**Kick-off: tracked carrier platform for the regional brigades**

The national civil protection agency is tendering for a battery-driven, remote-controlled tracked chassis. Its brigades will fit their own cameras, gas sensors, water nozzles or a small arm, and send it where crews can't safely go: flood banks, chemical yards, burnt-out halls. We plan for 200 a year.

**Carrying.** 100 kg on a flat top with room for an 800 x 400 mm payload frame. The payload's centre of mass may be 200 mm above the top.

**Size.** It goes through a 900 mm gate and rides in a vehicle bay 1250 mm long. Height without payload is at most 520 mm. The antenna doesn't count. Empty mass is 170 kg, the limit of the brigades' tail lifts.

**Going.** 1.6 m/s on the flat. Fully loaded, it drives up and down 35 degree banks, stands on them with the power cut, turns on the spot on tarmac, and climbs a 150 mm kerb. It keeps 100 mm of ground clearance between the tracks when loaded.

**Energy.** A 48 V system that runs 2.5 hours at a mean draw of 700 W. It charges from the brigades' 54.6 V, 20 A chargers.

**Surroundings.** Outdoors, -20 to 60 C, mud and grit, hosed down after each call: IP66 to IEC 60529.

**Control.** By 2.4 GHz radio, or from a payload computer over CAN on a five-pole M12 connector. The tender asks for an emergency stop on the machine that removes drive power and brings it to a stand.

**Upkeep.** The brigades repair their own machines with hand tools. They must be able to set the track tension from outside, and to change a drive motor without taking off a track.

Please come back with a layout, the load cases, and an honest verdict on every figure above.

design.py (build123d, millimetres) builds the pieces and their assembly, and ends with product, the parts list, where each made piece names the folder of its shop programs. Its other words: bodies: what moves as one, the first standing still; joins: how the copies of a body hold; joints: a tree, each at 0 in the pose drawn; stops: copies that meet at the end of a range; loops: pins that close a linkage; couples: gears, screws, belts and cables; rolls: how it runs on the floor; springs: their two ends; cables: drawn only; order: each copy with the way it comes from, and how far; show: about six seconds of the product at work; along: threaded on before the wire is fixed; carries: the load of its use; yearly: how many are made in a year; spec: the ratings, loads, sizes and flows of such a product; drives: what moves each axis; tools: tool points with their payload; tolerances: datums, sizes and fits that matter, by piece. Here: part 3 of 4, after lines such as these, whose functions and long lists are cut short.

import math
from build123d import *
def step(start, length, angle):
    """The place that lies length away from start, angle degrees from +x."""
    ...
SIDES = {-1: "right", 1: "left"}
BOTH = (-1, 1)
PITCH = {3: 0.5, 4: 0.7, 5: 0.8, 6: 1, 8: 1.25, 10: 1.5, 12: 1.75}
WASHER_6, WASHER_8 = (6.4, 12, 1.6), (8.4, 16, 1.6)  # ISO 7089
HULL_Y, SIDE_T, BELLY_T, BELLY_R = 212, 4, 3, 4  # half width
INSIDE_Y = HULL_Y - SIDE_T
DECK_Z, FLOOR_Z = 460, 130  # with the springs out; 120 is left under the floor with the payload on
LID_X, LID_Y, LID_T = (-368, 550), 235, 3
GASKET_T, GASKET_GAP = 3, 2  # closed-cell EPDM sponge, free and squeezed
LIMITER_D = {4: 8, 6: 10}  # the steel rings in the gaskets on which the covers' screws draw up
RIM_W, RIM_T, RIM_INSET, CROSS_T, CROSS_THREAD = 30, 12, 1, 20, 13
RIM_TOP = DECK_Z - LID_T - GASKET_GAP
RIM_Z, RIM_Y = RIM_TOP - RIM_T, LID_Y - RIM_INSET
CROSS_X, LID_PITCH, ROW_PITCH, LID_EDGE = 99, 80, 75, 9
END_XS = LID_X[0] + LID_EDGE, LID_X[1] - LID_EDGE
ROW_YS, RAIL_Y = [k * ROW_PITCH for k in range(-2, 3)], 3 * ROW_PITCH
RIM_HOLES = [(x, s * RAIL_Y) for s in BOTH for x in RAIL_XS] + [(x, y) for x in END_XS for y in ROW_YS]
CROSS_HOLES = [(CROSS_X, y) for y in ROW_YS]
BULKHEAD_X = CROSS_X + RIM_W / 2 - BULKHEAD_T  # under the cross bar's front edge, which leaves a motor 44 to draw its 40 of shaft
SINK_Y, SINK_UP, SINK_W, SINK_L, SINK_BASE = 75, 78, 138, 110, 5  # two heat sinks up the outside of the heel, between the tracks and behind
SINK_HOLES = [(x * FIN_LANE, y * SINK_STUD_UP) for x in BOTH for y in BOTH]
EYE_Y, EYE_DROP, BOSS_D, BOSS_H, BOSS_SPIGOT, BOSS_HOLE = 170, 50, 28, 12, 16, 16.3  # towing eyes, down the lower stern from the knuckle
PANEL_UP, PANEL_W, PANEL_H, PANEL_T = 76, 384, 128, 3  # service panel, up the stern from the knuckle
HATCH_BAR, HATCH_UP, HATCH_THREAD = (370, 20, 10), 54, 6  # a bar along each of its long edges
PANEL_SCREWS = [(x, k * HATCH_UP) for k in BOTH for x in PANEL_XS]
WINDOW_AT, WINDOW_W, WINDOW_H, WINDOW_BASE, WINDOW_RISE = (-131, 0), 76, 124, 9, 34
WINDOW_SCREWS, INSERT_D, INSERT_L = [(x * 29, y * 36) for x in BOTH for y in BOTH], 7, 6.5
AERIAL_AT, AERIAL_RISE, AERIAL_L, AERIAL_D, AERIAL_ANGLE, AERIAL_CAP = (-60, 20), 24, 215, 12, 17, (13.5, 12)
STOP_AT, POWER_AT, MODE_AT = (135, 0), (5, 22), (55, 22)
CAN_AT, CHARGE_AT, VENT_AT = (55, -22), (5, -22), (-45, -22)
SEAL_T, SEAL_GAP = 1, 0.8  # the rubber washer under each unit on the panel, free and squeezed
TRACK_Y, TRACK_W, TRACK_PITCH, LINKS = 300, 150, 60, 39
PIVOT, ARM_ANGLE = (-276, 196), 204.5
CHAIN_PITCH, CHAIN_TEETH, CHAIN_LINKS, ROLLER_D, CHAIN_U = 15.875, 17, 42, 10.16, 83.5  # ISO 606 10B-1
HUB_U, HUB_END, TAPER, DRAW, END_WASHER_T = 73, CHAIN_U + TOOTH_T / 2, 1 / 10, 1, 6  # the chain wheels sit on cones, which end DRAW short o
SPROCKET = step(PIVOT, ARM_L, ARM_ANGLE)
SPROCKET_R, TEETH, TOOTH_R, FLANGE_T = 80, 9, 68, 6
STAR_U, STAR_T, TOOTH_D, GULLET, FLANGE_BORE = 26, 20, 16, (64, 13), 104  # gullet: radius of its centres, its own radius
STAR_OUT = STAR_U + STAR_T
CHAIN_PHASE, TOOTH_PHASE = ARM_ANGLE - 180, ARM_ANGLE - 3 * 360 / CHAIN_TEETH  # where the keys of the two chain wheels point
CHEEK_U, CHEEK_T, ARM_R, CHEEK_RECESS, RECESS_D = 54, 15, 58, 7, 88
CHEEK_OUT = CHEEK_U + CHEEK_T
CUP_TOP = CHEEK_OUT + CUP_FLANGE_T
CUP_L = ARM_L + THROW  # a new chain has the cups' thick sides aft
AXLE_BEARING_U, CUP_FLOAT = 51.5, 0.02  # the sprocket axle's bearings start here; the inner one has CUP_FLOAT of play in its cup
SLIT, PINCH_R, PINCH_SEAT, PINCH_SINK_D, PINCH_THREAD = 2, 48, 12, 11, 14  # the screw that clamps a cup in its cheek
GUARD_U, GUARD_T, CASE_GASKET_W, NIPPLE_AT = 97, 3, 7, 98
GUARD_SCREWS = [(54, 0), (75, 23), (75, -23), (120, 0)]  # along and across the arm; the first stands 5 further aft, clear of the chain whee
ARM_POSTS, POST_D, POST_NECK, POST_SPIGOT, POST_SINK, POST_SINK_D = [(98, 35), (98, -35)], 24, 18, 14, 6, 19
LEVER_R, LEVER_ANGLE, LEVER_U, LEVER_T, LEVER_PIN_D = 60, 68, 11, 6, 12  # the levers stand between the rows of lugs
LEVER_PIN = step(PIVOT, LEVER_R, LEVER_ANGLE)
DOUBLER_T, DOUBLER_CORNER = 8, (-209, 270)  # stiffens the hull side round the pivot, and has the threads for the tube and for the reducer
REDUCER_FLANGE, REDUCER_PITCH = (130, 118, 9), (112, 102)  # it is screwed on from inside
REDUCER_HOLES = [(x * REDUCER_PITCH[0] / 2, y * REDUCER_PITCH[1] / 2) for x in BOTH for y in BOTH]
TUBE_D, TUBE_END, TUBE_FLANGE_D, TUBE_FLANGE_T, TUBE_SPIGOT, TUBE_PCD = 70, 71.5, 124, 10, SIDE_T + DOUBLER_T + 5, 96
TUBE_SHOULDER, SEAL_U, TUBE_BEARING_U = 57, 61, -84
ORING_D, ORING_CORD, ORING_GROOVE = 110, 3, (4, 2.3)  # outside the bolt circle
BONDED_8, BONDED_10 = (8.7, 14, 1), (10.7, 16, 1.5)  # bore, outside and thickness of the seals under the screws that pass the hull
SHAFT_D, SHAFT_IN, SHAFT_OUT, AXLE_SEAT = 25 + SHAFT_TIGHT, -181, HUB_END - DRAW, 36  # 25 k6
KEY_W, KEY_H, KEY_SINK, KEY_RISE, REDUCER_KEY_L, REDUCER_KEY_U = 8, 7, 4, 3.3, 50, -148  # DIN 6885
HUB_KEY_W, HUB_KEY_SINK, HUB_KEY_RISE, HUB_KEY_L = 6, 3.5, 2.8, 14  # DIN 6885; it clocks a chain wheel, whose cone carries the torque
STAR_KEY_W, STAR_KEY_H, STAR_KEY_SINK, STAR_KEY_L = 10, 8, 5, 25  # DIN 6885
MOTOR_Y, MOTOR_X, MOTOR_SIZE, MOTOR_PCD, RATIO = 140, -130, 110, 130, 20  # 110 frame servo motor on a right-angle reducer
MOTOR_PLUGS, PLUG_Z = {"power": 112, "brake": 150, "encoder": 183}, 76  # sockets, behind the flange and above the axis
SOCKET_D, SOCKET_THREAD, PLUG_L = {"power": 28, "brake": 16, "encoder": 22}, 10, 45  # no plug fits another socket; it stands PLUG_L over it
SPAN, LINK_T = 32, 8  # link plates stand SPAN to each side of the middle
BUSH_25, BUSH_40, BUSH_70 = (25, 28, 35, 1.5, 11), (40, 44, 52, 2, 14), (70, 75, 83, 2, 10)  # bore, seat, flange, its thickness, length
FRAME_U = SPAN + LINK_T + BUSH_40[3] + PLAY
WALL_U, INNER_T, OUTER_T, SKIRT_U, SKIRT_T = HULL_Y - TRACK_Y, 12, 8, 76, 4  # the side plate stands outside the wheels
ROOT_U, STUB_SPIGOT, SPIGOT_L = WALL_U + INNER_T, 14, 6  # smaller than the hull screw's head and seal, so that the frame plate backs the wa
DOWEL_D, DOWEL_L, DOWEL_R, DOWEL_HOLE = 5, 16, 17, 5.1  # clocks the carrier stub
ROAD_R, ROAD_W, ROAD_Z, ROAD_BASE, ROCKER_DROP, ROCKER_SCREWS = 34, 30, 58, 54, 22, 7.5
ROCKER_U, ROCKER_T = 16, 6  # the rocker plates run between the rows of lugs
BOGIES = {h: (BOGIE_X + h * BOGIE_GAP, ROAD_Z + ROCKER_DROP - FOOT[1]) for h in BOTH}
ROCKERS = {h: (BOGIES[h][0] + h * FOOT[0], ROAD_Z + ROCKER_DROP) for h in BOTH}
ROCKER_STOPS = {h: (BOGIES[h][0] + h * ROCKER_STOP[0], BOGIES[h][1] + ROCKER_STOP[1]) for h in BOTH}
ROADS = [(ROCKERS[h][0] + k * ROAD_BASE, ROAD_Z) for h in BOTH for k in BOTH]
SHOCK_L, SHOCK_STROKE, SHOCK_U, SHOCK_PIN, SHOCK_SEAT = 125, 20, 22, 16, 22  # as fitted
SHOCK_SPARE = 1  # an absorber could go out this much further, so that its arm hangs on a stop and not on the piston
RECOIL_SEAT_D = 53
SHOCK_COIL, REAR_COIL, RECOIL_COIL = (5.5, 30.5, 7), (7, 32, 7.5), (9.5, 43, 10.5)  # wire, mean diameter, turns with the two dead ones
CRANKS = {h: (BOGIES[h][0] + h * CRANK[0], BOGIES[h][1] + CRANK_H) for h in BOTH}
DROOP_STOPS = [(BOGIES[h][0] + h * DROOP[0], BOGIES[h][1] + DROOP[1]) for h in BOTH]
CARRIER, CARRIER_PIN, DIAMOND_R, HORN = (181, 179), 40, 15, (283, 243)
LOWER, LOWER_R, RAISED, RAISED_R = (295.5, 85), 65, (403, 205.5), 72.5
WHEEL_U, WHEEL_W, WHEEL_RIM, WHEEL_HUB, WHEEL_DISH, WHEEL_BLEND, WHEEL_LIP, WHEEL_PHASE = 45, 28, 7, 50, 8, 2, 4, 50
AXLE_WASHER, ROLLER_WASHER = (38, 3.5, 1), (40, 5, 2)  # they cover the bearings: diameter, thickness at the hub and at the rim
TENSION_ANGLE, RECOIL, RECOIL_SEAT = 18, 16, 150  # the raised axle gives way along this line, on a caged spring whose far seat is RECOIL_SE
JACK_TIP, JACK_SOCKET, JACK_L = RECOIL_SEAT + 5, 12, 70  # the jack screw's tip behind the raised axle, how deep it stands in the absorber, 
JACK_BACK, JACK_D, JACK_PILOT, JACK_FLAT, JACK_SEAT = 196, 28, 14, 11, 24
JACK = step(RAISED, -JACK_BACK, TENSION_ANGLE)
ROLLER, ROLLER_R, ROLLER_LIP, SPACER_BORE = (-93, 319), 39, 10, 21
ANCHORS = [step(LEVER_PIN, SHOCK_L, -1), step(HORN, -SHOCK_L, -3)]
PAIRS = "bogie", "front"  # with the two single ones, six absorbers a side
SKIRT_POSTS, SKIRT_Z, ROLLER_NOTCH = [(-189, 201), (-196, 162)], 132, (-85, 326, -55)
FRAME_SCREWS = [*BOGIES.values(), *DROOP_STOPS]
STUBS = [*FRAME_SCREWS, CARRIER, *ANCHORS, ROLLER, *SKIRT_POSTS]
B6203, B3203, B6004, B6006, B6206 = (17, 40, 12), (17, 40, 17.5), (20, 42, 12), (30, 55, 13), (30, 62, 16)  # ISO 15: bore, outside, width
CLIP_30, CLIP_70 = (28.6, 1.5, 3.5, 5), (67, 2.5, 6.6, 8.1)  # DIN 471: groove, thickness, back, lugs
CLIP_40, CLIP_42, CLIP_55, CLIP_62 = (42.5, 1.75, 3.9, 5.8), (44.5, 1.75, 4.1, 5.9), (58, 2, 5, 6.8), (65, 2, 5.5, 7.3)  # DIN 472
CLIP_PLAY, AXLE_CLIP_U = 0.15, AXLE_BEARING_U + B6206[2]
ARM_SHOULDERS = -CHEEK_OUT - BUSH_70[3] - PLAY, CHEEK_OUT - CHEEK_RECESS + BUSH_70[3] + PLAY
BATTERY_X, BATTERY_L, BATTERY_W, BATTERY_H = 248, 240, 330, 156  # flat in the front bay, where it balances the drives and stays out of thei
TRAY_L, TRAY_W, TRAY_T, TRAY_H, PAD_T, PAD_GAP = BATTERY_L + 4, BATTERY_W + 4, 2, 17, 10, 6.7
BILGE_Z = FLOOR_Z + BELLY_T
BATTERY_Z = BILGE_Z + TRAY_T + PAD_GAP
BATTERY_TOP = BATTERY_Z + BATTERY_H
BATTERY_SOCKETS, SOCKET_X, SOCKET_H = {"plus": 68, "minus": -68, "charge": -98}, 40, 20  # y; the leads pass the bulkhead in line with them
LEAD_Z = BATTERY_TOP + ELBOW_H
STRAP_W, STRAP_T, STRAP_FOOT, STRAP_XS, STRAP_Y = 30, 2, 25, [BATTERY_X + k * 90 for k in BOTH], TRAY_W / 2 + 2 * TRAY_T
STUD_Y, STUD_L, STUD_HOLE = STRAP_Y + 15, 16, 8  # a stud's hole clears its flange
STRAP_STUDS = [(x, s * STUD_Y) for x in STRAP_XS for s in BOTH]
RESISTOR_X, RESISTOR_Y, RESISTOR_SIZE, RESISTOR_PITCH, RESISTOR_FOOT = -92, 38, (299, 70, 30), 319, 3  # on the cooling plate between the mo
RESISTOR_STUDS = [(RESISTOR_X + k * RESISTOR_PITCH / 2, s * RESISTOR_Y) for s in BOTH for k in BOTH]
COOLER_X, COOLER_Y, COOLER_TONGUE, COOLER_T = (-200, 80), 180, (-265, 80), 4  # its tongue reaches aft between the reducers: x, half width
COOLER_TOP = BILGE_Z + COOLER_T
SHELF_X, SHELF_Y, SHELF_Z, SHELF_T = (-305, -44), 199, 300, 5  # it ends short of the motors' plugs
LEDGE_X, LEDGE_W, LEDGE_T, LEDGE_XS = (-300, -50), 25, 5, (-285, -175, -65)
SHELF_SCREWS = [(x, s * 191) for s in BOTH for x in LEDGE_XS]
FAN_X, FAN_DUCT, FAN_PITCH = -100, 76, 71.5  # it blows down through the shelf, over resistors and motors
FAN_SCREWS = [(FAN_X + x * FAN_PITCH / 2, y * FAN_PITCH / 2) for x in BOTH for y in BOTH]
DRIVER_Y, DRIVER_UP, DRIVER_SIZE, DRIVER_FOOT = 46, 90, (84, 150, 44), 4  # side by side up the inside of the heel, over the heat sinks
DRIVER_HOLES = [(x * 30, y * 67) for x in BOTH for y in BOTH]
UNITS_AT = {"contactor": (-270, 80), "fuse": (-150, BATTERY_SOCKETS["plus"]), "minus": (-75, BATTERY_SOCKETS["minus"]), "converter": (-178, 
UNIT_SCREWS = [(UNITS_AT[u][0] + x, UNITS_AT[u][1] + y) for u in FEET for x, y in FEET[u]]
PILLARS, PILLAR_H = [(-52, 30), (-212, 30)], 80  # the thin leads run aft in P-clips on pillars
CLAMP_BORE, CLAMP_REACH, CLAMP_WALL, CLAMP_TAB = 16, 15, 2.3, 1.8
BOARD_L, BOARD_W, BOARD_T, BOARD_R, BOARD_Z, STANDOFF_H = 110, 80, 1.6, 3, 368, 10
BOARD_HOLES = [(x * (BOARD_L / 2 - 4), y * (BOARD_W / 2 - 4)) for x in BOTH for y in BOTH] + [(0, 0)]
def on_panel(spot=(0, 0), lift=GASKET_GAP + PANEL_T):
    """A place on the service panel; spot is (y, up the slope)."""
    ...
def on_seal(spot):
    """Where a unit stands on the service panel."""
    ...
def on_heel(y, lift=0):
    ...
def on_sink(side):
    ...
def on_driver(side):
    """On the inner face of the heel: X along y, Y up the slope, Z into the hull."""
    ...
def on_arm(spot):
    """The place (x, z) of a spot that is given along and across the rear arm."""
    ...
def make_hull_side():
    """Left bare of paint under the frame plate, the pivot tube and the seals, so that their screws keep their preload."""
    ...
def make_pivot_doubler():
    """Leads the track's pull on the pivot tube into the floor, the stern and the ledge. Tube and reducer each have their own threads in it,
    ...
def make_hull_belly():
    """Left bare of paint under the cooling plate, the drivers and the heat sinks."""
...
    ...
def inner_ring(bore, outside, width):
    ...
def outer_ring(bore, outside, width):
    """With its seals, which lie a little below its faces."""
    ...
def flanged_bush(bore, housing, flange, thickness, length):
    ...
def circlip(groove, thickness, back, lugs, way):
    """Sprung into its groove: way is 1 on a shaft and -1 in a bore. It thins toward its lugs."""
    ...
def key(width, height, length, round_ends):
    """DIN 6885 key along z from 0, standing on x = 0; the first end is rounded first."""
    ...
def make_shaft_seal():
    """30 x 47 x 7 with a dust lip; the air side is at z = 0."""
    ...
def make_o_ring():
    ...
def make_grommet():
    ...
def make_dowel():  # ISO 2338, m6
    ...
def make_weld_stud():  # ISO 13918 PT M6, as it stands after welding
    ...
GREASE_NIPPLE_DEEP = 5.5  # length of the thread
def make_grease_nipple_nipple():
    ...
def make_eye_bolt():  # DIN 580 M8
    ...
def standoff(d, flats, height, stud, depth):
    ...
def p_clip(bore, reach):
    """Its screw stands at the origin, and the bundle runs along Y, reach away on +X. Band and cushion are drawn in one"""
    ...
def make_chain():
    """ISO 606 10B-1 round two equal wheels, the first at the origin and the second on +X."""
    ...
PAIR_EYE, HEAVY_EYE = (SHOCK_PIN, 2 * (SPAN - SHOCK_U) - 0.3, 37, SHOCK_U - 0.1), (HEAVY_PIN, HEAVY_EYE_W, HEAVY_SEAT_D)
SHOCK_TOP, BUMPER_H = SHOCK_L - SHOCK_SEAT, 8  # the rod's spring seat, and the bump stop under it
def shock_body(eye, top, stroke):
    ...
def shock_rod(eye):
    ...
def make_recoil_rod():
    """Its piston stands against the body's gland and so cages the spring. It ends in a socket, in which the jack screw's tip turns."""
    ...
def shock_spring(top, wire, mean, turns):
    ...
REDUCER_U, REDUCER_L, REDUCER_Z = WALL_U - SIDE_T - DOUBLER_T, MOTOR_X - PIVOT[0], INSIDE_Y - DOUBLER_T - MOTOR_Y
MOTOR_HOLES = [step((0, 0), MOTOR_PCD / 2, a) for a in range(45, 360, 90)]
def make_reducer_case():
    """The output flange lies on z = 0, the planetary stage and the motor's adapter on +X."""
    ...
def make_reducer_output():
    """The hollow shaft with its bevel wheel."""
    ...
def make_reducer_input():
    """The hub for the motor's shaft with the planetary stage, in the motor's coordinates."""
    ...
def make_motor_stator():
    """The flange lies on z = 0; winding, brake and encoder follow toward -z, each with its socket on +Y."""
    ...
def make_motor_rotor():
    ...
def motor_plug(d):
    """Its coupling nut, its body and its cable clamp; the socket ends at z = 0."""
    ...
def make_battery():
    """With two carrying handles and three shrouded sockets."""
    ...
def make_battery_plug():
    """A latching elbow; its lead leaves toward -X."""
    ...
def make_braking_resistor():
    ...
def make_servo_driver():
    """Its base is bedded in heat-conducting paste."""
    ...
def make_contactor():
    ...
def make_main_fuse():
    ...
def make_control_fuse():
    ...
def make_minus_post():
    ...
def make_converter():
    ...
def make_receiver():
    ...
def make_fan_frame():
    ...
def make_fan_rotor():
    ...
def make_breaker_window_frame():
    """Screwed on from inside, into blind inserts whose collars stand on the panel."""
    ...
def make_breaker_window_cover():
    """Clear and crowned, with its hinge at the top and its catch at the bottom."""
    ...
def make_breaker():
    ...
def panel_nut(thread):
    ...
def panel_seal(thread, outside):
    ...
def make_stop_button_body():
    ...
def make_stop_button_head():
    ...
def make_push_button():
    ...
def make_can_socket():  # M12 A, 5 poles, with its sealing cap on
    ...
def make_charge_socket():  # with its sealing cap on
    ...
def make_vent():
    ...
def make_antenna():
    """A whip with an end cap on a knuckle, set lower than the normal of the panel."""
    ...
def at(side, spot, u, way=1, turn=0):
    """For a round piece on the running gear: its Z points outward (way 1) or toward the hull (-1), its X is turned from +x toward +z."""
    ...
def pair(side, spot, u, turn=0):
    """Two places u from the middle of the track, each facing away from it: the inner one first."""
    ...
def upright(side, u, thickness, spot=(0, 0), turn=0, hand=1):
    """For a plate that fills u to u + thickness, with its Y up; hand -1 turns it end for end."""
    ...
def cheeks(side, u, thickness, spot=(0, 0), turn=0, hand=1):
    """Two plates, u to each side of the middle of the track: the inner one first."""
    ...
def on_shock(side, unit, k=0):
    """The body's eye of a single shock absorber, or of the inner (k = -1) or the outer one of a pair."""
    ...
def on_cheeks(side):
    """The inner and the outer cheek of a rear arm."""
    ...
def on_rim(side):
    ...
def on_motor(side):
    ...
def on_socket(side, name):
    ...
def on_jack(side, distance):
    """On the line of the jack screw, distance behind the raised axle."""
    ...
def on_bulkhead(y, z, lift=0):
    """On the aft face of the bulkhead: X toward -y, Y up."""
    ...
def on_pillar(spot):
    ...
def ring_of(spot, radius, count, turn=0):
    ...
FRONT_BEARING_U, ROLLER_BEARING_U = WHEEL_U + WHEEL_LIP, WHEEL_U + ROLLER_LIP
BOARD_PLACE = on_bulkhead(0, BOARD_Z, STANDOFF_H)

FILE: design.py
CHAIN_WHEELS, SHOCK_PINS = [(PIVOT, CHAIN_PHASE), (SPROCKET, TOOTH_PHASE)], [*CRANKS.values(), HORN]
# Each weld stud's foot, and how much its nut clamps
STUDS = {"straps": [(Pos(*spot, BILGE_Z), STRAP_T) for spot in STRAP_STUDS], "resistors": [(Pos(*spot, BILGE_Z), COOLER_T + RESISTOR_FOOT) for spot in RESISTOR_STUDS],
         "drivers": [(on_driver(s) * Pos(*spot), DRIVER_FOOT) for s in SIDES for spot in DRIVER_HOLES], "sinks": [(on_sink(s) * Pos(*spot), SINK_BASE) for s in SIDES for spot in SINK_HOLES]}
STUD_SEATS = [seat for seats in STUDS.values() for seat in seats]

if __name__ == "__main__":
    hull_side, rim_rail, rim_end, ledge, eye_boss, eye_bolt = make_hull_side(), make_rim_rail(), make_rim_end(), make_shelf_ledge(), make_eye_boss(), make_eye_bolt()
    doubler, hatch_bar, bogie_stop, arm_bush = make_pivot_doubler(), make_hatch_bar(), make_bogie_stop(), make_arm_bush()
    inner_plate, outer_plate, side_plate, side_spacer, side_post = make_inner_frame_plate(), make_outer_frame_plate(), make_side_plate(), make_side_plate_spacer(), make_side_plate_post()
    bogie_stub, carrier_stub, front_anchor, anchor_spacer = make_bogie_stub(), make_carrier_stub(), make_shock_anchor(), make_anchor_spacer()
    rear_anchor, rear_spacer, dowel, weld_stud, nipple = make_rear_anchor(), make_rear_anchor_spacer(), make_dowel(), make_weld_stud(), make_grease_nipple_nipple()
    roller_axle, roller_spacer, roller_washer, top_roller = make_roller_axle(), make_roller_spacer(), make_roller_washer(), make_top_roller()
    bogie_arm, rocker_plate, rocker_pin, shock_pin, road_wheel, wheel_sleeve = make_bogie_arm(), make_rocker_plate(), make_rocker_pin(), make_shock_pin(), make_road_wheel(), make_wheel_sleeve()
    carrier_plate, wheel_axle, axle_spacer, jack_post, raised_wheel, lower_wheel = make_carrier_plate(), make_wheel_axle(), make_axle_spacer(), make_jack_post(), make_raised_wheel(), make_lower_wheel()
    raised_axle, slider, slider_cap, axle_washer, rocker_stop = make_raised_axle(), make_axle_slider(), make_slider_cap(), make_axle_washer(), make_rocker_stop()
    pivot_tube, drive_shaft, sprocket_axle, chain_wheel, end_washer, chain = make_pivot_tube(), make_drive_shaft(), make_sprocket_axle(), make_chain_wheel(), make_end_washer(), make_chain()
    inner_cheek, outer_cheek, cup, arm_post, post_sleeve, lever, lever_pin = make_inner_cheek(), make_outer_cheek(), make_bearing_cup(), make_arm_post(), make_post_sleeve(), make_shock_lever(), make_lever_pin()
    guard, guard_rim, case_gasket, guard_post = make_chain_guard(), make_guard_rim(), make_case_gasket(), standoff(6, 10, GUARD_U - CHEEK_OUT, 10, 12)
    sprocket, flange, collar, track = make_track_sprocket(), make_sprocket_flange(), make_sprocket_collar(), make_track()
    floating_cup, heat_sink = make_floating_cup(), make_heat_sink()
    pair_body, pair_rod, pair_spring = shock_body(PAIR_EYE, SHOCK_TOP, SHOCK_STROKE), shock_rod(PAIR_EYE), shock_spring(SHOCK_TOP, *SHOCK_COIL)
    rear_body, rear_rod, rear_spring = shock_body(HEAVY_EYE, SHOCK_TOP, SHOCK_STROKE), shock_rod((LEVER_PIN_D, *HEAVY_EYE[1:])), shock_spring(SHOCK_TOP, *REAR_COIL)
    recoil_body, recoil_rod, recoil_spring = shock_body((*HEAVY_EYE[:2], RECOIL_SEAT_D), RECOIL_SEAT, RECOIL), make_recoil_rod(), shock_spring(RECOIL_SEAT, *RECOIL_COIL)
    seal, o_ring, strap, battery_plug, resistor = make_shaft_seal(), make_o_ring(), make_battery_strap(), make_battery_plug(), make_braking_resistor()
    plug = {name: motor_plug(d) for name, d in SOCKET_D.items()}
    reducer, reducer_output, reducer_input, stator, rotor = make_reducer_case(), make_reducer_output(), make_reducer_input(), make_motor_stator(), make_motor_rotor()
    driver, grommet, push_button, board_standoff, pillar = make_servo_driver(), make_grommet(), make_push_button(), standoff(3, 5.5, STANDOFF_H, 6, 6), standoff(5, 8, PILLAR_H, 8, 10)
    clamp = p_clip(CLAMP_BORE, CLAMP_REACH)
    limiter = {d: ring(d + 0.2, outside, GASKET_GAP) for d, outside in LIMITER_D.items()}
    inner, outer = ({size: half(*size) for size in (B6203, B3203, B6004, B6006, B6206)} for half in (inner_ring, outer_ring))
    bush = {size: flanged_bush(*size) for size in (BUSH_25, BUSH_40)}
    clip = {size: circlip(*size, way) for size, way in ((CLIP_30, 1), (CLIP_70, 1), (CLIP_40, -1), (CLIP_42, -1), (CLIP_55, -1), (CLIP_62, -1))}
    cap = {size: cap_screw(*size) for size in ((3, 6), (4, 10), (4, 30), (5, 10), (6, 16), (6, 25), (8, 16), (8, 30), (10, 30))}
    button = {size: button_screw(*size) for size in ((4, 8), (4, 12), (5, 50), (6, 12), (6, 20), (8, 12), (8, 25), (10, 20))}
    bolt = {size: hex_bolt(*size) for size in ((8, 20), (10, 25), (10, JACK_L), (12, 60))}
    lock_nut = {d: nut(d, insert) for d, insert in ((6, 1.8), (8, 2.4), (12, 3.6))}
    washer_8, bonded_8, bonded_10, sunk_6, sunk_10 = ring(*WASHER_8), ring(*BONDED_8), ring(*BONDED_10), countersunk_screw(6, 16), countersunk_screw(10, 25)
    hub_key, reducer_key, star_key = key(HUB_KEY_W, HUB_KEY_W, HUB_KEY_L, 2), key(KEY_W, KEY_H, REDUCER_KEY_L, 2), key(STAR_KEY_W, STAR_KEY_H, STAR_KEY_L, 1)
    washer_6, nut_10, nut_22 = ring(*WASHER_6), nut(10), panel_nut(22)

    assembly = Compound(children=[
        Pos() * make_hull_belly(),  # Hull belly-1
        *[upright(s, WALL_U - SIDE_T, SIDE_T) * hull_side for s in SIDES],  # Hull side
        *[upright(s, REDUCER_U, DOUBLER_T) * doubler for s in SIDES],  # Pivot doubler
        *[on_panel((0, k * HATCH_UP), -BELLY_T) * hatch_bar for k in BOTH],  # Hatch bar
        *[Location((0, s * RAIL_Y, RIM_Z + RIM_T / 2), (90 - 90 * s, 0, 0)) * rim_rail for s in SIDES],  # Rim rail
        *[Location((x, 0, RIM_Z + RIM_T / 2), (0, 0, turn)) * rim_end for x, turn in zip(END_XS, (180, 0))],  # Rim end
        Pos(CROSS_X, 0, RIM_TOP - CROSS_T / 2) * make_cross_bar(),  # Cross bar-1
        Plane.YZ.offset(BULKHEAD_X).location * make_bulkhead(),  # Bulkhead-1
        *[Location((sum(LEDGE_X) * (s < 0), s * INSIDE_Y, SHELF_Z - SHELF_T), (180, 0, 90 - 90 * s)) * ledge for s in SIDES],  # Shelf ledge
        Pos(BATTERY_X, 0, BILGE_Z) * make_battery_tray(),  # Battery tray-1
        *[foot * weld_stud for foot, _ in STUD_SEATS],  # Weld stud
        *[on_heel(s * EYE_Y) * eye_boss for s in SIDES],  # Eye boss
        *[on_heel(s * EYE_Y, BOSS_H) * eye_bolt for s in SIDES],  # Towing eye
        Pos(0, 0, DECK_Z - LID_T) * make_lid(),  # Lid-1
        Pos(0, 0, RIM_TOP - (GASKET_T - GASKET_GAP) / 2) * make_lid_gasket(),  # Lid gasket-1

        *[Pos(x, y, RIM_TOP) * limiter[6] for x, y in RIM_HOLES + CROSS_HOLES],  # Lid limiter
        *[Pos(x, y, DECK_Z) * cap[6, 25] for x, y in RIM_HOLES],  # Lid screw
        *[Pos(x, y, RIM_Z) * Rot(180, 0, 0) * lock_nut[6] for x, y in RIM_HOLES],  # Lid nut
        *[Pos(x, y, DECK_Z) * cap[6, 16] for x, y in CROSS_HOLES],  # Cross bar screw, thread lock

        *[upright(s, WALL_U, INNER_T) * inner_plate for s in SIDES],  # Inner frame plate
        *[at(s, p, 0) * bogie_stub for s in SIDES for p in BOGIES.values()],  # Bogie stub
        *[at(s, CARRIER, 0) * carrier_stub for s in SIDES],  # Carrier stub
        *[at(s, step(CARRIER, DOWEL_R, 0), ROOT_U - DOWEL_L / 2) * dowel for s in SIDES],  # Dowel
        *[at(s, ANCHORS[0], 0) * rear_anchor for s in SIDES],  # Rear anchor
        *[at(s, ANCHORS[1], 0) * front_anchor for s in SIDES],  # Shock anchor
        *[at(s, ROLLER, 0) * roller_axle for s in SIDES],  # Roller axle
        *[at(s, p, 0) * side_post for s in SIDES for p in SKIRT_POSTS],  # Side plate post
        *[at(s, p, 0) * bogie_stop for s in SIDES for p in DROOP_STOPS],  # Bogie stop
        *[at(s, p, WALL_U - SIDE_T, -1) * bonded_10 for s in SIDES for p in STUBS],  # Bonded seal
        *[at(s, p, WALL_U - SIDE_T - BONDED_10[2], -1) * cap[10, 30] for s in SIDES for p in STUBS],  # Hull screw, thread lock
        *[at(s, ANCHORS[0], LEVER_U + 0.2) * rear_spacer for s in SIDES],  # Rear anchor spacer
        *[at(s, ANCHORS[1], SPAN + 0.2) * anchor_spacer for s in SIDES],  # Anchor spacer
        *[upright(s, FRAME_U, OUTER_T) * outer_plate for s in SIDES],  # Outer frame plate
        *[at(s, p, FRAME_U + OUTER_T) * bolt[10, 25] for s in SIDES for p in FRAME_SCREWS],  # Frame screw, thread lock
        *[at(s, p, FRAME_U + OUTER_T) * washer_8 for s in SIDES for p in ANCHORS],  # Anchor washer
        *[at(s, p, FRAME_U + OUTER_T + WASHER_8[2]) * lock_nut[8] for s in SIDES for p in ANCHORS],  # Anchor nut
        *[at(s, CARRIER, FRAME_U + OUTER_T) * side_spacer for s in SIDES],  # Side plate spacer
        *[upright(s, SKIRT_U, SKIRT_T) * side_plate for s in SIDES],  # Side plate
        *[at(s, p, SKIRT_U + SKIRT_T) * bolt[8, 20] for s in SIDES for p in SKIRT_POSTS],  # Side plate bolt, thread lock
        *[at(s, p, SKIRT_U + SKIRT_T) * button[5, 50] for s in SIDES for p in ring_of(CARRIER, DIAMOND_R, 4)],  # Side plate screw, thread lock

        *[place * top_roller for s in SIDES for place in pair(s, ROLLER, WHEEL_U)],  # Top roller
        *[place * inner[B6004] for s in SIDES for place in pair(s, ROLLER, ROLLER_BEARING_U)],  # Roller bearing inner ring
        *[place * outer[B6004] for s in SIDES for place in pair(s, ROLLER, ROLLER_BEARING_U)],  # Roller bearing outer ring
        *[place * clip[CLIP_42] for s in SIDES for place in pair(s, ROLLER, ROLLER_BEARING_U + B6004[2])],  # Roller circlip
        *[at(s, ROLLER, -ROLLER_BEARING_U) * roller_spacer for s in SIDES],  # Roller spacer
        *[at(s, ROLLER, ROLLER_BEARING_U + B6004[2]) * roller_washer for s in SIDES],  # Roller washer
        *[at(s, ROLLER, ROLLER_BEARING_U + B6004[2] + ROLLER_WASHER[1]) * lock_nut[12] for s in SIDES],  # Roller nut

        *[place * bogie_arm for s in SIDES for h in BOTH for place in cheeks(s, SPAN, LINK_T, BOGIES[h], hand=h)],  # Bogie arm
        *[place * bush[BUSH_25] for s in SIDES for h in BOTH for place in pair(s, BOGIES[h], SPAN + LINK_T)],  # Bogie bush
        *[at(s, ROCKERS[h], 0) * rocker_pin for s in SIDES for h in BOTH],  # Rocker pin
        *[place * Pos(0, k * ROCKER_SCREWS) * button[6, 20] for s in SIDES for h in BOTH for place in pair(s, ROCKERS[h], SPAN + LINK_T) for k in BOTH],  # Rocker pin screw, thread lock
        *[place * rocker_plate for s in SIDES for h in BOTH for place in cheeks(s, ROCKER_U, ROCKER_T, ROCKERS[h], hand=h)],  # Rocker plate
        *[at(s, ROCKER_STOPS[h], 0) * rocker_stop for s in SIDES for h in BOTH],  # Rocker stop
        *[at(s, ROCKERS[h], k * ROCKER_U, -k) * bush[BUSH_25] for s in SIDES for h in BOTH for k in BOTH],  # Rocker bush
        *[at(s, p, 0) * road_wheel for s in SIDES for p in ROADS],  # Road wheel
        *[place * inner[B6203] for s in SIDES for p in ROADS for place in pair(s, p, ROAD_W / 2 - B6203[2])],  # Road bearing inner ring
        *[place * outer[B6203] for s in SIDES for p in ROADS for place in pair(s, p, ROAD_W / 2 - B6203[2])],  # Road bearing outer ring
        *[place * wheel_sleeve for s in SIDES for p in ROADS for place in pair(s, p, 0)],  # Wheel sleeve
        *[at(s, p, -ROCKER_U - ROCKER_T, -1) * bolt[12, 60] for s in SIDES for p in ROADS],  # Road wheel bolt
        *[at(s, p, ROCKER_U + ROCKER_T) * lock_nut[12] for s in SIDES for p in ROADS],  # Road wheel nut

        *[at(s, p, 0) * shock_pin for s in SIDES for p in SHOCK_PINS],  # Shock pin
        *[place * washer_8 for s in SIDES for p in SHOCK_PINS for place in pair(s, p, SPAN + LINK_T)],  # Shock pin washer
        *[place * lock_nut[8] for s in SIDES for p in SHOCK_PINS for place in pair(s, p, SPAN + LINK_T + WASHER_8[2])],  # Shock pin nut
        *[on_shock(s, unit, k) * pair_body for s in SIDES for unit in PAIRS for k in BOTH],  # Shock absorber body
        *[on_shock(s, unit, k) * pair_rod for s in SIDES for unit in PAIRS for k in BOTH],  # Shock absorber rod
        *[on_shock(s, unit, k) * Pos(0, 0, SHOCK_SEAT) * pair_spring for s in SIDES for unit in PAIRS for k in BOTH],  # Shock absorber spring
        *[on_shock(s, "rear") * rear_body for s in SIDES],  # Rear absorber body
        *[on_shock(s, "rear") * rear_rod for s in SIDES],  # Rear absorber rod
        *[on_shock(s, "rear") * Pos(0, 0, SHOCK_SEAT) * rear_spring for s in SIDES],  # Rear absorber spring
        *[on_shock(s, "recoil") * recoil_body for s in SIDES],  # Recoil absorber body
        *[on_shock(s, "recoil") * recoil_rod for s in SIDES],  # Recoil absorber rod
        *[on_shock(s, "recoil") * Pos(0, 0, SHOCK_SEAT) * recoil_spring for s in SIDES],  # Recoil absorber spring

        *[place * carrier_plate for s in SIDES for place in cheeks(s, SPAN, LINK_T)],  # Carrier plate
        *[place * bush[BUSH_40] for s in SIDES for place in pair(s, CARRIER, SPAN + LINK_T)],  # Carrier bush
        *[at(s, LOWER, 0) * wheel_axle for s in SIDES],  # Wheel axle
        *[place * axle_spacer for s in SIDES for place in pair(s, LOWER, SPAN + LINK_T)],  # Axle spacer
        *[at(s, RAISED, 0) * raised_axle for s in SIDES],  # Raised axle
        *[place * slider for s in SIDES for place in pair(s, RAISED, 0, TENSION_ANGLE)],  # Axle slider
        *[place * slider_cap for s in SIDES for place in pair(s, RAISED, SLIDER_U[2])],  # Slider cap
        *[place * lower_wheel for s in SIDES for place in pair(s, LOWER, WHEEL_U, WHEEL_PHASE)],  # Lower wheel
        *[place * raised_wheel for s in SIDES for place in pair(s, RAISED, WHEEL_U, WHEEL_PHASE)],  # Raised wheel
        *[place * inner[B3203] for s in SIDES for p in (LOWER, RAISED) for place in pair(s, p, FRONT_BEARING_U)],  # Front bearing inner ring
        *[place * outer[B3203] for s in SIDES for p in (LOWER, RAISED) for place in pair(s, p, FRONT_BEARING_U)],  # Front bearing outer ring
        *[place * clip[CLIP_40] for s in SIDES for p in (LOWER, RAISED) for place in pair(s, p, FRONT_BEARING_U + B3203[2])],  # Wheel circlip
        *[place * axle_washer for s in SIDES for p in (LOWER, RAISED) for place in pair(s, p, FRONT_BEARING_U + B3203[2])],  # Axle washer
        *[place * lock_nut[12] for s in SIDES for p in (LOWER, RAISED) for place in pair(s, p, FRONT_BEARING_U + B3203[2] + AXLE_WASHER[1])],  # Axle nut
        *[at(s, JACK, 0, turn=TENSION_ANGLE + 180) * jack_post for s in SIDES],  # Jack post
        *[on_jack(s, JACK_TIP + JACK_L) * bolt[10, JACK_L] for s in SIDES],  # Jack screw
        *[on_jack(s, JACK_BACK + JACK_FLAT) * nut_10 for s in SIDES],  # Jack nut

        *[at(s, PIVOT, 0) * pivot_tube for s in SIDES],  # Pivot tube
        *[at(s, PIVOT, WALL_U + ORING_GROOVE[1] / 2) * o_ring for s in SIDES],  # O-ring
        *[at(s, p, WALL_U + TUBE_FLANGE_T) * bonded_8 for s in SIDES for p in ring_of(PIVOT, TUBE_PCD / 2, 6)],  # Tube screw seal
        *[at(s, p, WALL_U + TUBE_FLANGE_T + BONDED_8[2]) * button[8, 25] for s in SIDES for p in ring_of(PIVOT, TUBE_PCD / 2, 6)],  # Pivot tube screw, thread lock
        *[at(s, PIVOT, 0, turn=CHAIN_PHASE) * drive_shaft for s in SIDES],  # Drive shaft
        *[at(s, PIVOT, u) * inner[B6006] for s in SIDES for u in (TUBE_BEARING_U, TUBE_SHOULDER - B6006[2])],  # Shaft bearing inner ring
        *[at(s, PIVOT, u) * outer[B6006] for s in SIDES for u in (TUBE_BEARING_U, TUBE_SHOULDER - B6006[2])],  # Shaft bearing outer ring
        *[at(s, PIVOT, TUBE_BEARING_U - CLIP_PLAY, -1) * clip[CLIP_55] for s in SIDES],  # Tube circlip
        *[at(s, PIVOT, SEAL_U + 7, -1) * seal for s in SIDES],  # Shaft seal
        *[at(s, PIVOT, REDUCER_KEY_U - REDUCER_KEY_L / 2, turn=CHAIN_PHASE) * Pos(SHAFT_D / 2 - KEY_SINK, 0) * reducer_key for s in SIDES],  # Reducer key
        *[at(s, p, HUB_KEY_U, turn=turn) * Pos(HUB_KEY_FLOOR, 0) * hub_key for s in SIDES for p, turn in CHAIN_WHEELS],  # Chain wheel key
        *[at(s, p, 0, turn=turn) * chain_wheel for s in SIDES for p, turn in CHAIN_WHEELS],  # Chain wheel
        *[at(s, p, HUB_END) * end_washer for s in SIDES for p, _ in CHAIN_WHEELS],  # End washer
        *[at(s, p, HUB_END + END_WASHER_T) * sunk_10 for s in SIDES for p, _ in CHAIN_WHEELS],  # Chain wheel screw, thread lock
        *[place * clip[CLIP_30] for s in SIDES for place in pair(s, SPROCKET, AXLE_CLIP_U)],  # Shaft circlip
        *[at(s, PIVOT, CHAIN_U, turn=ARM_ANGLE) * chain for s in SIDES],  # Chain

        *[on_cheeks(s)[0] * inner_cheek for s in SIDES],  # Inner cheek
        *[on_cheeks(s)[1] * outer_cheek for s in SIDES],  # Outer cheek
        *[at(s, on_arm((CUP_L, 0)), 0, -1, ARM_ANGLE) * floating_cup for s in SIDES],  # Floating cup
        *[at(s, on_arm((CUP_L, 0)), 0, 1, ARM_ANGLE) * cup for s in SIDES],  # Bearing cup
        *[at(s, SPROCKET, AXLE_CLIP_U) * clip[CLIP_62] for s in SIDES],  # Cup circlip
        *[place * cap[4, 10] for s in SIDES for place in pair(s, on_arm(INDEX_SCREW), CUP_TOP)],  # Index screw, thread lock
        *[place * PINCH * Pos(0, 0, PINCH_SEAT) * cap[6, 25] for s in SIDES for place in on_cheeks(s)],  # Pinch screw, thread lock
        *[at(s, PIVOT, u, way) * arm_bush for s in SIDES for u, way in ((-CHEEK_OUT, -1), (CHEEK_OUT - CHEEK_RECESS, 1))],  # Arm bush
        *[at(s, PIVOT, ARM_SHOULDERS[1]) * clip[CLIP_70] for s in SIDES],  # Arm circlip
        *[at(s, on_arm(p), 0) * arm_post for s in SIDES for p in ARM_POSTS],  # Arm post
        *[place * lever for s in SIDES for place in cheeks(s, LEVER_U, LEVER_T, PIVOT, ARM_ANGLE)],  # Shock lever
        *[at(s, LEVER_PIN, 0) * lever_pin for s in SIDES],  # Lever pin
        *[place * button[8, 12] for s in SIDES for place in pair(s, LEVER_PIN, LEVER_U + LEVER_T + 0.1)],  # Lever pin screw, thread lock
        *[at(s, on_arm(p), k * (LEVER_U + LEVER_T), k) * post_sleeve for s in SIDES for k in BOTH for p in ARM_POSTS],  # Post sleeve
        *[at(s, on_arm(p), u, way) * button[10, 20] for s in SIDES for u, way in ((-CHEEK_OUT, -1), (CHEEK_OUT - POST_SINK, 1)) for p in ARM_POSTS],  # Arm screw, thread lock
        *[at(s, on_arm(p), CHEEK_OUT, turn=ARM_ANGLE + 30) * guard_post for s in SIDES for p in GUARD_SCREWS],  # Guard post
        *[at(s, PIVOT, CHEEK_OUT - (GASKET_T - GASKET_GAP) / 2, turn=ARM_ANGLE) * case_gasket for s in SIDES],  # Case gasket
        *[at(s, PIVOT, GUARD_U, turn=ARM_ANGLE) * guard for s in SIDES],  # Chain guard
        *[on_rim(s) * guard_rim for s in SIDES],  # Guard rim
        *[on_rim(s) * NIPPLE * nipple for s in SIDES],  # Grease nipple
        *[at(s, on_arm(p), GUARD_U + GUARD_T) * button[6, 12] for s in SIDES for p in GUARD_SCREWS],  # Guard screw, thread lock
        *[at(s, SPROCKET, 0, turn=TOOTH_PHASE) * sprocket_axle for s in SIDES],  # Sprocket axle
        *[place * Pos(AXLE_SEAT / 2 - STAR_KEY_SINK, 0) * star_key for s in SIDES for place in pair(s, SPROCKET, STAR_KEY_U, TOOTH_PHASE)],  # Sprocket key
        *[place * sprocket for s in SIDES for place in pair(s, SPROCKET, STAR_U, TOOTH_PHASE)],  # Track sprocket
        *[place * flange for s in SIDES for place in pair(s, SPROCKET, STAR_OUT, TOOTH_PHASE)],  # Sprocket flange
        *[at(s, p, k * (STAR_OUT + FLANGE_T), k) * sunk_6 for s in SIDES for k in BOTH for p in ring_of(SPROCKET, TOOTH_R, TEETH, TOOTH_PHASE)],  # Sprocket screw, thread lock
        *[place * collar for s in SIDES for place in pair(s, SPROCKET, STAR_OUT)],  # Sprocket collar
        *[place * inner[B6206] for s in SIDES for place in pair(s, SPROCKET, AXLE_BEARING_U)],  # Sprocket bearing inner ring
        *[place * outer[B6206] for s in SIDES for place in pair(s, SPROCKET, AXLE_BEARING_U)],  # Sprocket bearing outer ring
        *[upright(s, 0, 0) * track for s in SIDES],  # Track

        *[at(s, PIVOT, REDUCER_U, -1) * reducer for s in SIDES],  # Reducer case
        *[at(s, PIVOT, REDUCER_U, -1, CHAIN_PHASE) * reducer_output for s in SIDES],  # Reducer output
        *[at(s, PIVOT, REDUCER_U - REDUCER_FLANGE[2], -1) * Pos(*p) * cap[8, 16] for s in SIDES for p in REDUCER_HOLES],  # Reducer screw, thread lock
        *[on_motor(s) * reducer_input for s in SIDES],  # Reducer input
        *[on_motor(s) * stator for s in SIDES],  # Servo motor stator
        *[on_motor(s) * rotor for s in SIDES],  # Servo motor rotor
        *[on_motor(s) * Location((*p, -12), (180, 0, 0)) * cap[8, 30] for s in SIDES for p in MOTOR_HOLES],  # Motor screw, thread lock
        *[on_socket(s, "power") * plug["power"] for s in SIDES],  # Power plug
        *[on_socket(s, "brake") * plug["brake"] for s in SIDES],  # Brake plug
        *[on_socket(s, "encoder") * plug["encoder"] for s in SIDES],  # Signal plug

        Pos(BATTERY_X, 0, BATTERY_Z - PAD_GAP) * make_battery_pad(),  # Battery pad-1
        Pos(BATTERY_X, 0, BATTERY_Z) * make_battery(),  # Battery-1
        *[Pos(BATTERY_X + SOCKET_X, y, BATTERY_TOP) * battery_plug for y in BATTERY_SOCKETS.values()],  # Battery plug
        *[Pos(x, 0, BILGE_Z) * strap for x in STRAP_XS],  # Battery strap
        *[on_bulkhead(y, LEAD_Z) * grommet for y in BATTERY_SOCKETS.values()],  # Grommet
        Pos(0, 0, BILGE_Z) * make_cooling_plate(),  # Cooling plate-1
        *[Pos(RESISTOR_X, s * RESISTOR_Y, COOLER_TOP) * resistor for s in SIDES],  # Braking resistor
        *[on_driver(s) * driver for s in SIDES],  # Servo driver
        *[on_sink(s) * heat_sink for s in SIDES],  # Heat sink
        *[foot * Pos(0, 0, grip) * washer_6 for foot, grip in STUD_SEATS],  # Stud washer
        *[foot * Pos(0, 0, grip + WASHER_6[2]) * lock_nut[6] for foot, grip in STUD_SEATS],  # Stud nut
        Pos(0, 0, SHELF_Z - SHELF_T) * make_equipment_shelf(),  # Equipment shelf-1
        *[Pos(x, y, SHELF_Z) * cap[5, 10] for x, y in SHELF_SCREWS],  # Shelf screw, thread lock
        Pos(*UNITS_AT["contactor"], SHELF_Z) * make_contactor(),  # Contactor-1
        Pos(*UNITS_AT["fuse"], SHELF_Z) * make_main_fuse(),  # Main fuse-1
        Pos(*UNITS_AT["minus"], SHELF_Z) * make_minus_post(),  # Minus terminal post-1
        Pos(*UNITS_AT["converter"], SHELF_Z) * make_converter(),  # DC converter-1
        Pos(*UNITS_AT["receiver"], SHELF_Z) * make_receiver(),  # Radio receiver-1
        Pos(*UNITS_AT["control fuse"], SHELF_Z) * make_control_fuse(),  # Control fuse-1
        *[Pos(x, y, SHELF_Z + 4) * cap[4, 10] for x, y in UNIT_SCREWS],  # Unit screw, thread lock
        *[Pos(x, y, SHELF_Z) * pillar for x, y in PILLARS],  # Pillar
        *[on_pillar(p) * clamp for p in PILLARS],  # Cable clip
        *[Pos(x, y, SHELF_Z + PILLAR_H + CLAMP_TAB) * cap[5, 10] for x, y in PILLARS],  # Clip screw, thread lock
        Pos(FAN_X, 0, SHELF_Z) * make_fan_frame(),  # Fan frame-1
        Pos(FAN_X, 0, SHELF_Z) * make_fan_rotor(),  # Fan rotor-1
        *[Pos(x, y, SHELF_Z + 25) * cap[4, 30] for x, y in FAN_SCREWS],  # Fan screw, thread lock
        *[BOARD_PLACE * Pos(x, y, -STANDOFF_H) * board_standoff for x, y in BOARD_HOLES],  # Standoff
        BOARD_PLACE * make_control_board(),  # Control board-1
        *[BOARD_PLACE * Pos(x, y, BOARD_T) * cap[3, 6] for x, y in BOARD_HOLES],  # Board screw, thread lock

        on_panel(lift=(GASKET_GAP - GASKET_T) / 2) * make_panel_gasket(),  # Panel gasket-1
        on_panel(lift=GASKET_GAP) * make_service_panel(),  # Service panel-1
        *[on_panel(p, 0) * limiter[4] for p in PANEL_SCREWS],  # Panel limiter
        *[on_panel(p) * button[4, 12] for p in PANEL_SCREWS],  # Panel screw, thread lock
        on_panel(WINDOW_AT) * Pos(0, 0, (GASKET_GAP - GASKET_T) / 2) * make_window_gasket(),  # Window gasket-1
        on_panel(WINDOW_AT) * make_breaker_window_frame(),  # Breaker window frame-1
        on_panel(WINDOW_AT) * make_breaker_window_cover(),  # Breaker window cover-1
        on_panel(WINDOW_AT) * make_breaker(),  # Circuit breaker-1
        *[on_panel(WINDOW_AT) * Location((x, y, -PANEL_T), (180, 0, 0)) * button[4, 8] for x, y in WINDOW_SCREWS],  # Window screw, locking patch
        on_panel(STOP_AT) * panel_seal(22, 29),  # Emergency stop seal-1
        on_seal(STOP_AT) * make_stop_button_body(),  # Emergency stop-1
        on_seal(STOP_AT) * make_stop_button_head(),  # Emergency stop head-1
        on_panel(STOP_AT) * nut_22,  # Emergency stop nut-1
        on_panel(POWER_AT) * panel_seal(22, 25),  # Power button seal-1
        on_seal(POWER_AT) * push_button,  # Power button-1
        on_panel(POWER_AT) * nut_22,  # Power button nut-1
        on_panel(MODE_AT) * panel_seal(22, 25),  # Mode button seal-1
        on_seal(MODE_AT) * push_button,  # Mode button-1
        on_panel(MODE_AT) * nut_22,  # Mode button nut-1
        on_panel(CAN_AT) * panel_seal(16, 20),  # CAN socket seal-1
        on_seal(CAN_AT) * make_can_socket(),  # CAN socket-1
        on_panel(CAN_AT) * panel_nut(16),  # CAN socket nut-1
        on_panel(CHARGE_AT) * panel_seal(20, 26),  # Charging socket seal-1
        on_seal(CHARGE_AT) * make_charge_socket(),  # Charging socket-1
        on_panel(CHARGE_AT) * panel_nut(20),  # Charging socket nut-1
        on_panel(VENT_AT) * panel_seal(12, 17),  # Pressure vent seal-1
        on_seal(VENT_AT) * make_vent(),  # Pressure vent-1
        on_panel(VENT_AT) * panel_nut(12),  # Pressure vent nut-1
        on_panel(AERIAL_AT) * panel_seal(16, 22),  # Antenna seal-1
        on_seal(AERIAL_AT) * make_antenna(),  # Antenna-1
        on_panel(AERIAL_AT) * panel_nut(16),  # Antenna nut-1
    ])


# Product

def every(name, count, first=1):
    return [f"{name}-{first + k}" for k in range(count)]


def own(side, name, count=1, *which):
    """The copies of a piece on a side that has count of them; which picks some, counted from 0."""
    return [f"{name}-{count * (side > 0) + k + 1}" for k in which or range(count)]


def one(side, name, count=1, which=0):
    return own(side, name, count, which)[0]


def made(material, finish, *names):
    return {name: {"folder": name.lower().replace(" ", "_"), "material": material, "finish": finish} for name in names}


def bought(what, *names, **words):
    return {name: {"bought": what, **words} for name in names}


def thread(male, d, start, end, pitch=0):
    return {"male": male, "d": d, "pitch": pitch or PITCH[d], "from": list(start), "to": list(end)}


def absorber(name, what, body_grams, rod_grams):
    return {f"{name} body": {"bought": what, "finish": "black paint", "grams": body_grams}, f"{name} rod": {"bought": what, "finish": "chrome", "grams": rod_grams},
            f"{name} spring": {"bought": what, "finish": "black paint", "material": "spring steel"}}


def panel_unit(name, what, d, depth, finish, grams):
    """A unit in a hole of the service panel, with the seal and the nut that come with it."""
    return {name: {"bought": what, "finish": finish, "grams": grams, "threads": [thread(True, d, (0, 0, 0), (0, 0, -min(depth, 12)), 1)]},
            f"{name} seal": {"bought": f"sealing washer for M{d}, EPDM, {SEAL_T} thick", "finish": "black rubber", "material": "rubber EPDM"},
            f"{name} nut": {"bought": f"panel nut M{d} x 1", "finish": "nickel", "threads": [thread(False, d, (0, 0, -PANEL_T), (0, 0, -PANEL_T - 4), 1)]}}


HULL_PAINT, PLATE_PAINT, LINK_BLACK = "#444349 paint", "#4e4e52 paint", "#2d2c2c anodised aluminium"
MOTOR = "servo motor 48 V 1500 W, 4.8 N m at 3000 rpm, 3600 rpm at most, frame 110, with 8 N m spring brake 24 V and 17 bit encoder"
REDUCER = f"right-angle planetary reducer {RATIO}:1, 220 N m, hollow shaft 25"
SHOCK = f"coil-over shock absorber {SHOCK_L + SHOCK_SPARE} x {SHOCK_STROKE + SHOCK_SPARE} stroke, eyes {SHOCK_PIN}, spring 64 N/mm, free length 85"
REAR_SHOCK = f"coil-over shock absorber {SHOCK_L + SHOCK_SPARE} x {SHOCK_STROKE + SHOCK_SPARE} stroke, eyes 17 and 12, spring 135 N/mm, free length 85"
# Its spring is caged 37 short of its free length, with 4440 N. So the raised wheel stands fast up to 2500 N in the track, more than the pull of the brake (1820 N) or of the drive's peak (2270 N),
# and no slack reaches the sprocket in reverse or in a stop. It gives way only to a stone or to the lifted rear arm; at the end of its recoil the track has 3580 N
RECOIL_SHOCK = f"coil-over shock absorber {RECOIL} stroke, preloaded against its own rebound stop, eye 17 and socket 10, spring 120 N/mm, free length 165"
BATTERY = "lithium battery pack 48 V 40 Ah with BMS protection and thermistor, 120 A, 200 A for 30 s, fused charging port 25 A, with handles and keyed touch-proof plugs"
FAN = "fan 80 x 25, 24 V 3 W, ball bearing, -40 to 85 C"
WINDOW = "DC circuit breaker 200 A 80 V, main switch, in an IP67 frame with clear cover"
STOP = "emergency stop 22 mm IP66, latching, 2 NC"

pieces = {
    **made("stainless steel 304", HULL_PAINT, "Hull belly", "Hull side", "Pivot doubler", "Hatch bar", "Rim rail", "Rim end", "Cross bar", "Bulkhead", "Shelf ledge", "Battery tray", "Eye boss", "Lid", "Service panel"),
    **made("stainless steel 304", "stainless steel", "Battery strap"),
    **made("foam", "black foam", "Lid gasket", "Panel gasket", "Window gasket", "Case gasket", "Battery pad"),
    **made("FR4", "green plastic", "Control board"),
    **made("aluminium 6061-T6", "aluminium", "Equipment shelf", "Cooling plate"),
    **made("aluminium 6063-T6", LINK_BLACK, "Heat sink"),
    **made("aluminium 6061-T6", PLATE_PAINT, "Side plate"),
    **made("aluminium 5052-H32", PLATE_PAINT, "Chain guard", "Guard rim"),
    **made("aluminium 6061-T6", LINK_BLACK, "Inner frame plate", "Outer frame plate", "Bogie arm", "Rocker plate", "Carrier plate", "Inner cheek", "Outer cheek", "Bearing cup", "Floating cup", "Pivot tube",
           "Raised wheel", "Lower wheel", "Sprocket flange", "Side plate spacer", "Side plate post", "Bogie stop"),
    **made("aluminium 7075-T6", LINK_BLACK, "Track sprocket", "Jack post", "Rocker stop"),
    **made("acetal (POM)", "#242322 plastic", "Road wheel", "Top roller", "Arm bush"),
    **made("stainless steel 303", "stainless steel", "Bogie stub", "Carrier stub", "Anchor spacer", "Rear anchor spacer", "Roller spacer", "Roller washer", "Axle washer", "Rocker pin", "Wheel sleeve", "Axle spacer",
           "Axle slider", "Slider cap", "Post sleeve", "Sprocket collar"),
    **made("alloy steel 42CrMo4", "steel", "Drive shaft"),
    **made("alloy steel 42CrMo4", "zinc steel", "Sprocket axle", "Wheel axle", "Raised axle", "Roller axle", "Shock anchor", "Rear anchor", "Shock pin", "Lever pin", "Arm post", "End washer"),
    **made("steel C45", "zinc steel", "Chain wheel"),
    **made("structural steel S355", "zinc steel", "Shock lever"),

    **{name: {"bought": size, "finish": "stainless steel", "material": "stainless steel 304"} for size, names in {
        "ISO4762 M3x6": ["Board screw, thread lock"], "ISO4762 M4x10": ["Unit screw, thread lock", "Index screw, thread lock"], "ISO4762 M4x30": ["Fan screw, thread lock"],
        "ISO4762 M5x10": ["Shelf screw, thread lock", "Clip screw, thread lock"], "ISO4762 M6x16": ["Cross bar screw, thread lock"], "ISO4762 M6x25": ["Lid screw", "Pinch screw, thread lock"],
        "ISO4762 M8x16": ["Reducer screw, thread lock"], "ISO4762 M8x30": ["Motor screw, thread lock"], "ISO4762 M10x30": ["Hull screw, thread lock"],
        "ISO7380 M4x8": ["Window screw, locking patch"], "ISO7380 M4x12": ["Panel screw, thread lock"], "ISO7380 M5x50": ["Side plate screw, thread lock"],
        "ISO7380 M6x12": ["Guard screw, thread lock"], "ISO7380 M6x20": ["Rocker pin screw, thread lock"], "ISO7380 M8x12": ["Lever pin screw, thread lock"], "ISO7380 M8x25": ["Pivot tube screw, thread lock"],
        "ISO7380 M10x20": ["Arm screw, thread lock"], "ISO10642 M6x16": ["Sprocket screw, thread lock"], "ISO4017 M8x20": ["Side plate bolt, thread lock"],
        "ISO4017 M10x25": ["Frame screw, thread lock"], f"ISO4017 M10x{JACK_L}": ["Jack screw"], "ISO4017 M12x60": ["Road wheel bolt"], f"ISO2338 {DOWEL_D}x{DOWEL_L}": ["Dowel"],
        "ISO4032 M10": ["Jack nut"], "ISO7040 M6": ["Lid nut", "Stud nut"], "ISO7040 M8": ["Anchor nut", "Shock pin nut"],
        "ISO7040 M12": ["Roller nut", "Road wheel nut", "Axle nut"], "ISO7089 M6": ["Stud washer"], "ISO7089 M8": ["Anchor washer", "Shock pin washer"],
        "bonded seal M8, 8.7 x 14 x 1, stainless and nitrile": ["Tube screw seal"], "bonded seal M10, 10.7 x 16 x 1.5, stainless and nitrile": ["Bonded seal"],
        "spacer ring 4.2 x 8 x 2, stainless": ["Panel limiter"], "spacer ring 6.2 x 10 x 2, stainless": ["Lid limiter"]}.items() for name in names},
    **bought("eye bolt DIN 580 M8", "Towing eye", finish="stainless steel", material="stainless steel 304", threads=[thread(True, 8, (0, 0, 0), (0, 0, -13))]),
    **bought("ISO10642 M10x25", "Chain wheel screw, thread lock", finish="zinc steel"),  # class 10.9, at 50 N m
    **bought(f"weld stud ISO 13918 PT M6 x {STUD_L}, stainless", "Weld stud", finish="stainless steel", material="stainless steel 304", threads=[thread(True, 6, (0, 0, 2), (0, 0, STUD_L))]),
    **bought("grease nipple M6, DIN 71412 B, 45 degrees", "Grease nipple", finish="zinc steel", grams=6.1, threads=[thread(True, 6, (0, 0, -GREASE_NIPPLE_DEEP), (0, 0, 0))]),
    **bought(f"hexagon standoff M6 x {GUARD_U - CHEEK_OUT}, male and female, stainless", "Guard post", finish="stainless steel", material="stainless steel 303",
             threads=[thread(True, 6, (0, 0, 0), (0, 0, -10)), thread(False, 6, (0, 0, GUARD_U - CHEEK_OUT), (0, 0, GUARD_U - CHEEK_OUT - 12))]),
    **bought("hexagon standoff M3 x 10, male and female", "Standoff", finish="brass", threads=[thread(True, 3, (0, 0, 0), (0, 0, -6)), thread(False, 3, (0, 0, STANDOFF_H), (0, 0, STANDOFF_H - 6))]),
    **bought(f"hexagon standoff M5 x {PILLAR_H}, male and female", "Pillar", finish="brass", threads=[thread(True, 5, (0, 0, 0), (0, 0, -8)), thread(False, 5, (0, 0, PILLAR_H), (0, 0, PILLAR_H - 10))]),
    **bought(f"cushioned cable clamp for a {CLAMP_BORE} mm bundle, 12 wide, one M5 screw", "Cable clip", finish="zinc steel", grams=7),
    **bought("ball bearing 6004-2RS, 20 x 42 x 12", "Roller bearing inner ring", "Roller bearing outer ring", finish="steel", material="bearing steel 100Cr6"),
    **bought("ball bearing 6203-2RS, 17 x 40 x 12", "Road bearing inner ring", "Road bearing outer ring", finish="steel", material="bearing steel 100Cr6"),
    **bought("ball bearing 6206-2RS, 30 x 62 x 16", "Sprocket bearing inner ring", "Sprocket bearing outer ring", finish="steel", material="bearing steel 100Cr6"),
    **bought("double-row ball bearing 3203-2RS, 17 x 40 x 17.5", "Front bearing inner ring", "Front bearing outer ring", finish="steel", material="bearing steel 100Cr6"),
    **bought("ball bearing 6006-2RS, 30 x 55 x 13", "Shaft bearing inner ring", "Shaft bearing outer ring", finish="steel", material="bearing steel 100Cr6"),
    **bought("flanged plain bush 25 x 28 x 11, flange 35, plastic", "Bogie bush", "Rocker bush", finish="dark grey plastic", material="acetal (POM)"),
    **bought("flanged plain bush 40 x 44 x 14, flange 52, plastic", "Carrier bush", finish="dark grey plastic", material="acetal (POM)"),
    **{name: {"bought": size, "finish": "stainless steel", "material": "stainless spring steel 301"} for name, size in {
        "Shaft circlip": "shaft circlip DIN 471 30 x 1.5", "Arm circlip": "shaft circlip DIN 471 70 x 2.5", "Wheel circlip": "bore circlip DIN 472 40 x 1.75",
        "Roller circlip": "bore circlip DIN 472 42 x 1.75", "Tube circlip": "bore circlip DIN 472 55 x 2", "Cup circlip": "bore circlip DIN 472 62 x 2"}.items()},
    **{name: {"bought": size, "finish": "steel", "material": "steel C45"} for name, size in {
        "Reducer key": "parallel key DIN 6885 A 8 x 7 x 50", "Chain wheel key": "parallel key DIN 6885 A 6 x 6 x 14", "Sprocket key": "parallel key DIN 6885 AB 10 x 8 x 25"}.items()},
    **bought("rotary shaft seal 30 x 47 x 7, type AS, nbr", "Shaft seal", finish="black rubber", material="rubber NBR"),
    **bought(f"ORING {ORING_D}x{ORING_CORD}", "O-ring"),
    **bought("rubber grommet for a 20 mm hole, 20 x 15, 2 mm panel", "Grommet", finish="black rubber", material="rubber EPDM", flexible=True),
    **bought(f"rubber track {TRACK_W} x {TRACK_PITCH} x {LINKS}, endless, with aramid cords and two rows of drive lugs", "Track", finish="#2d2d2f rubber", material="rubber NR", grams=6600),
    **bought(f"roller chain 10B-1, simplex, {CHAIN_LINKS} pitches, nickel plated", "Chain", finish="steel", grams=630),
    **absorber("Shock absorber", SHOCK, 120, 100),
    **absorber("Rear absorber", REAR_SHOCK, 140, 100),
    **absorber("Recoil absorber", RECOIL_SHOCK, 240, 140),

    "Servo motor stator": {"bought": MOTOR, "finish": "black paint", "grams": 5900,
                           "threads": [thread(True, SOCKET_D[name], (0, PLUG_Z, -behind), (0, PLUG_Z - SOCKET_THREAD, -behind), 1) for name, behind in MOTOR_PLUGS.items()]},
    **{name: {"bought": f"circular plug M{SOCKET_D[socket]}, keyed, {poles}", "finish": "nickel", "grams": grams, "threads": [thread(False, SOCKET_D[socket], (0, 0, 0), (0, 0, -SOCKET_THREAD), 1)]}
       for name, socket, poles, grams in (("Power plug", "power", "4 poles 50 A, 100 A for 10 s", 85), ("Brake plug", "brake", "2 poles 5 A", 30), ("Signal plug", "encoder", "7 poles 5 A", 55))},
    "Servo motor rotor": {"bought": MOTOR, "finish": "steel", "grams": 1600},
    "Reducer case": {"bought": REDUCER, "finish": "aluminium", "grams": 5200, "threads": [thread(False, 8, (REDUCER_L, y, REDUCER_Z + z), (REDUCER_L - 22, y, REDUCER_Z + z)) for y, z in MOTOR_HOLES]},
    "Reducer output": {"bought": REDUCER, "finish": "steel", "grams": 850},
    "Reducer input": {"bought": REDUCER, "finish": "steel", "grams": 450},
    "Battery": {"bought": BATTERY, "finish": "#2458a8 plastic", "grams": 17000},
    "Battery plug": {"bought": BATTERY, "finish": "orange plastic", "grams": 45},
    **bought("servo driver 48 V 50 A, 100 A peak, CAN, with safe torque off, precharge and brake chopper, cooled through its base, to 85 C", "Servo driver", finish="black paint", grams=650),
    **bought("braking resistor 3 ohm 800 W, aluminium housed, 335 x 70 x 30, with thermistor and thermal cut-out 150 C", "Braking resistor", finish="aluminium", grams=1400),
    **bought("DC contactor 48 V 200 A, coil 24 V 4 W", "Contactor", finish="black plastic", grams=330),
    **bought("fuse 200 A 80 V in its holder", "Main fuse", finish="black plastic", grams=90),
    **bought("blade fuse 5 A 80 V in its holder", "Control fuse", finish="black plastic", grams=20),
    **bought("terminal post M8 250 A", "Minus terminal post", finish="black plastic", grams=60),
    **bought("DC converter 48 V to 24 V 5 A, fused, -40 to 85 C", "DC converter", finish="aluminium", grams=280),
    **bought("radio receiver 2.4 GHz, S.BUS, 5 V, with aerial socket, -40 to 85 C", "Radio receiver", finish="black plastic", grams=30),
    "Fan frame": {"bought": FAN, "finish": "black plastic", "grams": 60},
    "Fan rotor": {"bought": FAN, "finish": "black plastic", "grams": 25},
    "Breaker window frame": {"bought": WINDOW, "finish": "#e6e6e2 plastic", "material": "PC", "grams": 50, "threads": [thread(False, 4, (*p, 0), (*p, INSERT_L)) for p in WINDOW_SCREWS]},
    "Breaker window cover": {"bought": WINDOW, "finish": "clear", "material": "PC", "grams": 30},
    **bought(WINDOW, "Circuit breaker", finish="#d8d8d4 plastic", grams=220),
    **panel_unit("Emergency stop", STOP, 22, 47, "#e8c020 plastic", 50),
    "Emergency stop head": {"bought": STOP, "finish": "#c0281e plastic", "grams": 15},
    **panel_unit("Power button", "latching push switch 22 mm IP67, 48 V 5 A", 22, 37, "#1e8c3c paint", 35),
    **panel_unit("Mode button", "push button 22 mm IP67, 1 NO", 22, 37, "black paint", 35),
    **panel_unit("CAN socket", "circular connector M12 A, 5 poles, IP67, with cap", 16, 19, "nickel", 20),
    **panel_unit("Charging socket", "circular connector 20 mm, 2 poles 20 A, IP67, with cap", 20, 20, "black plastic", 30),
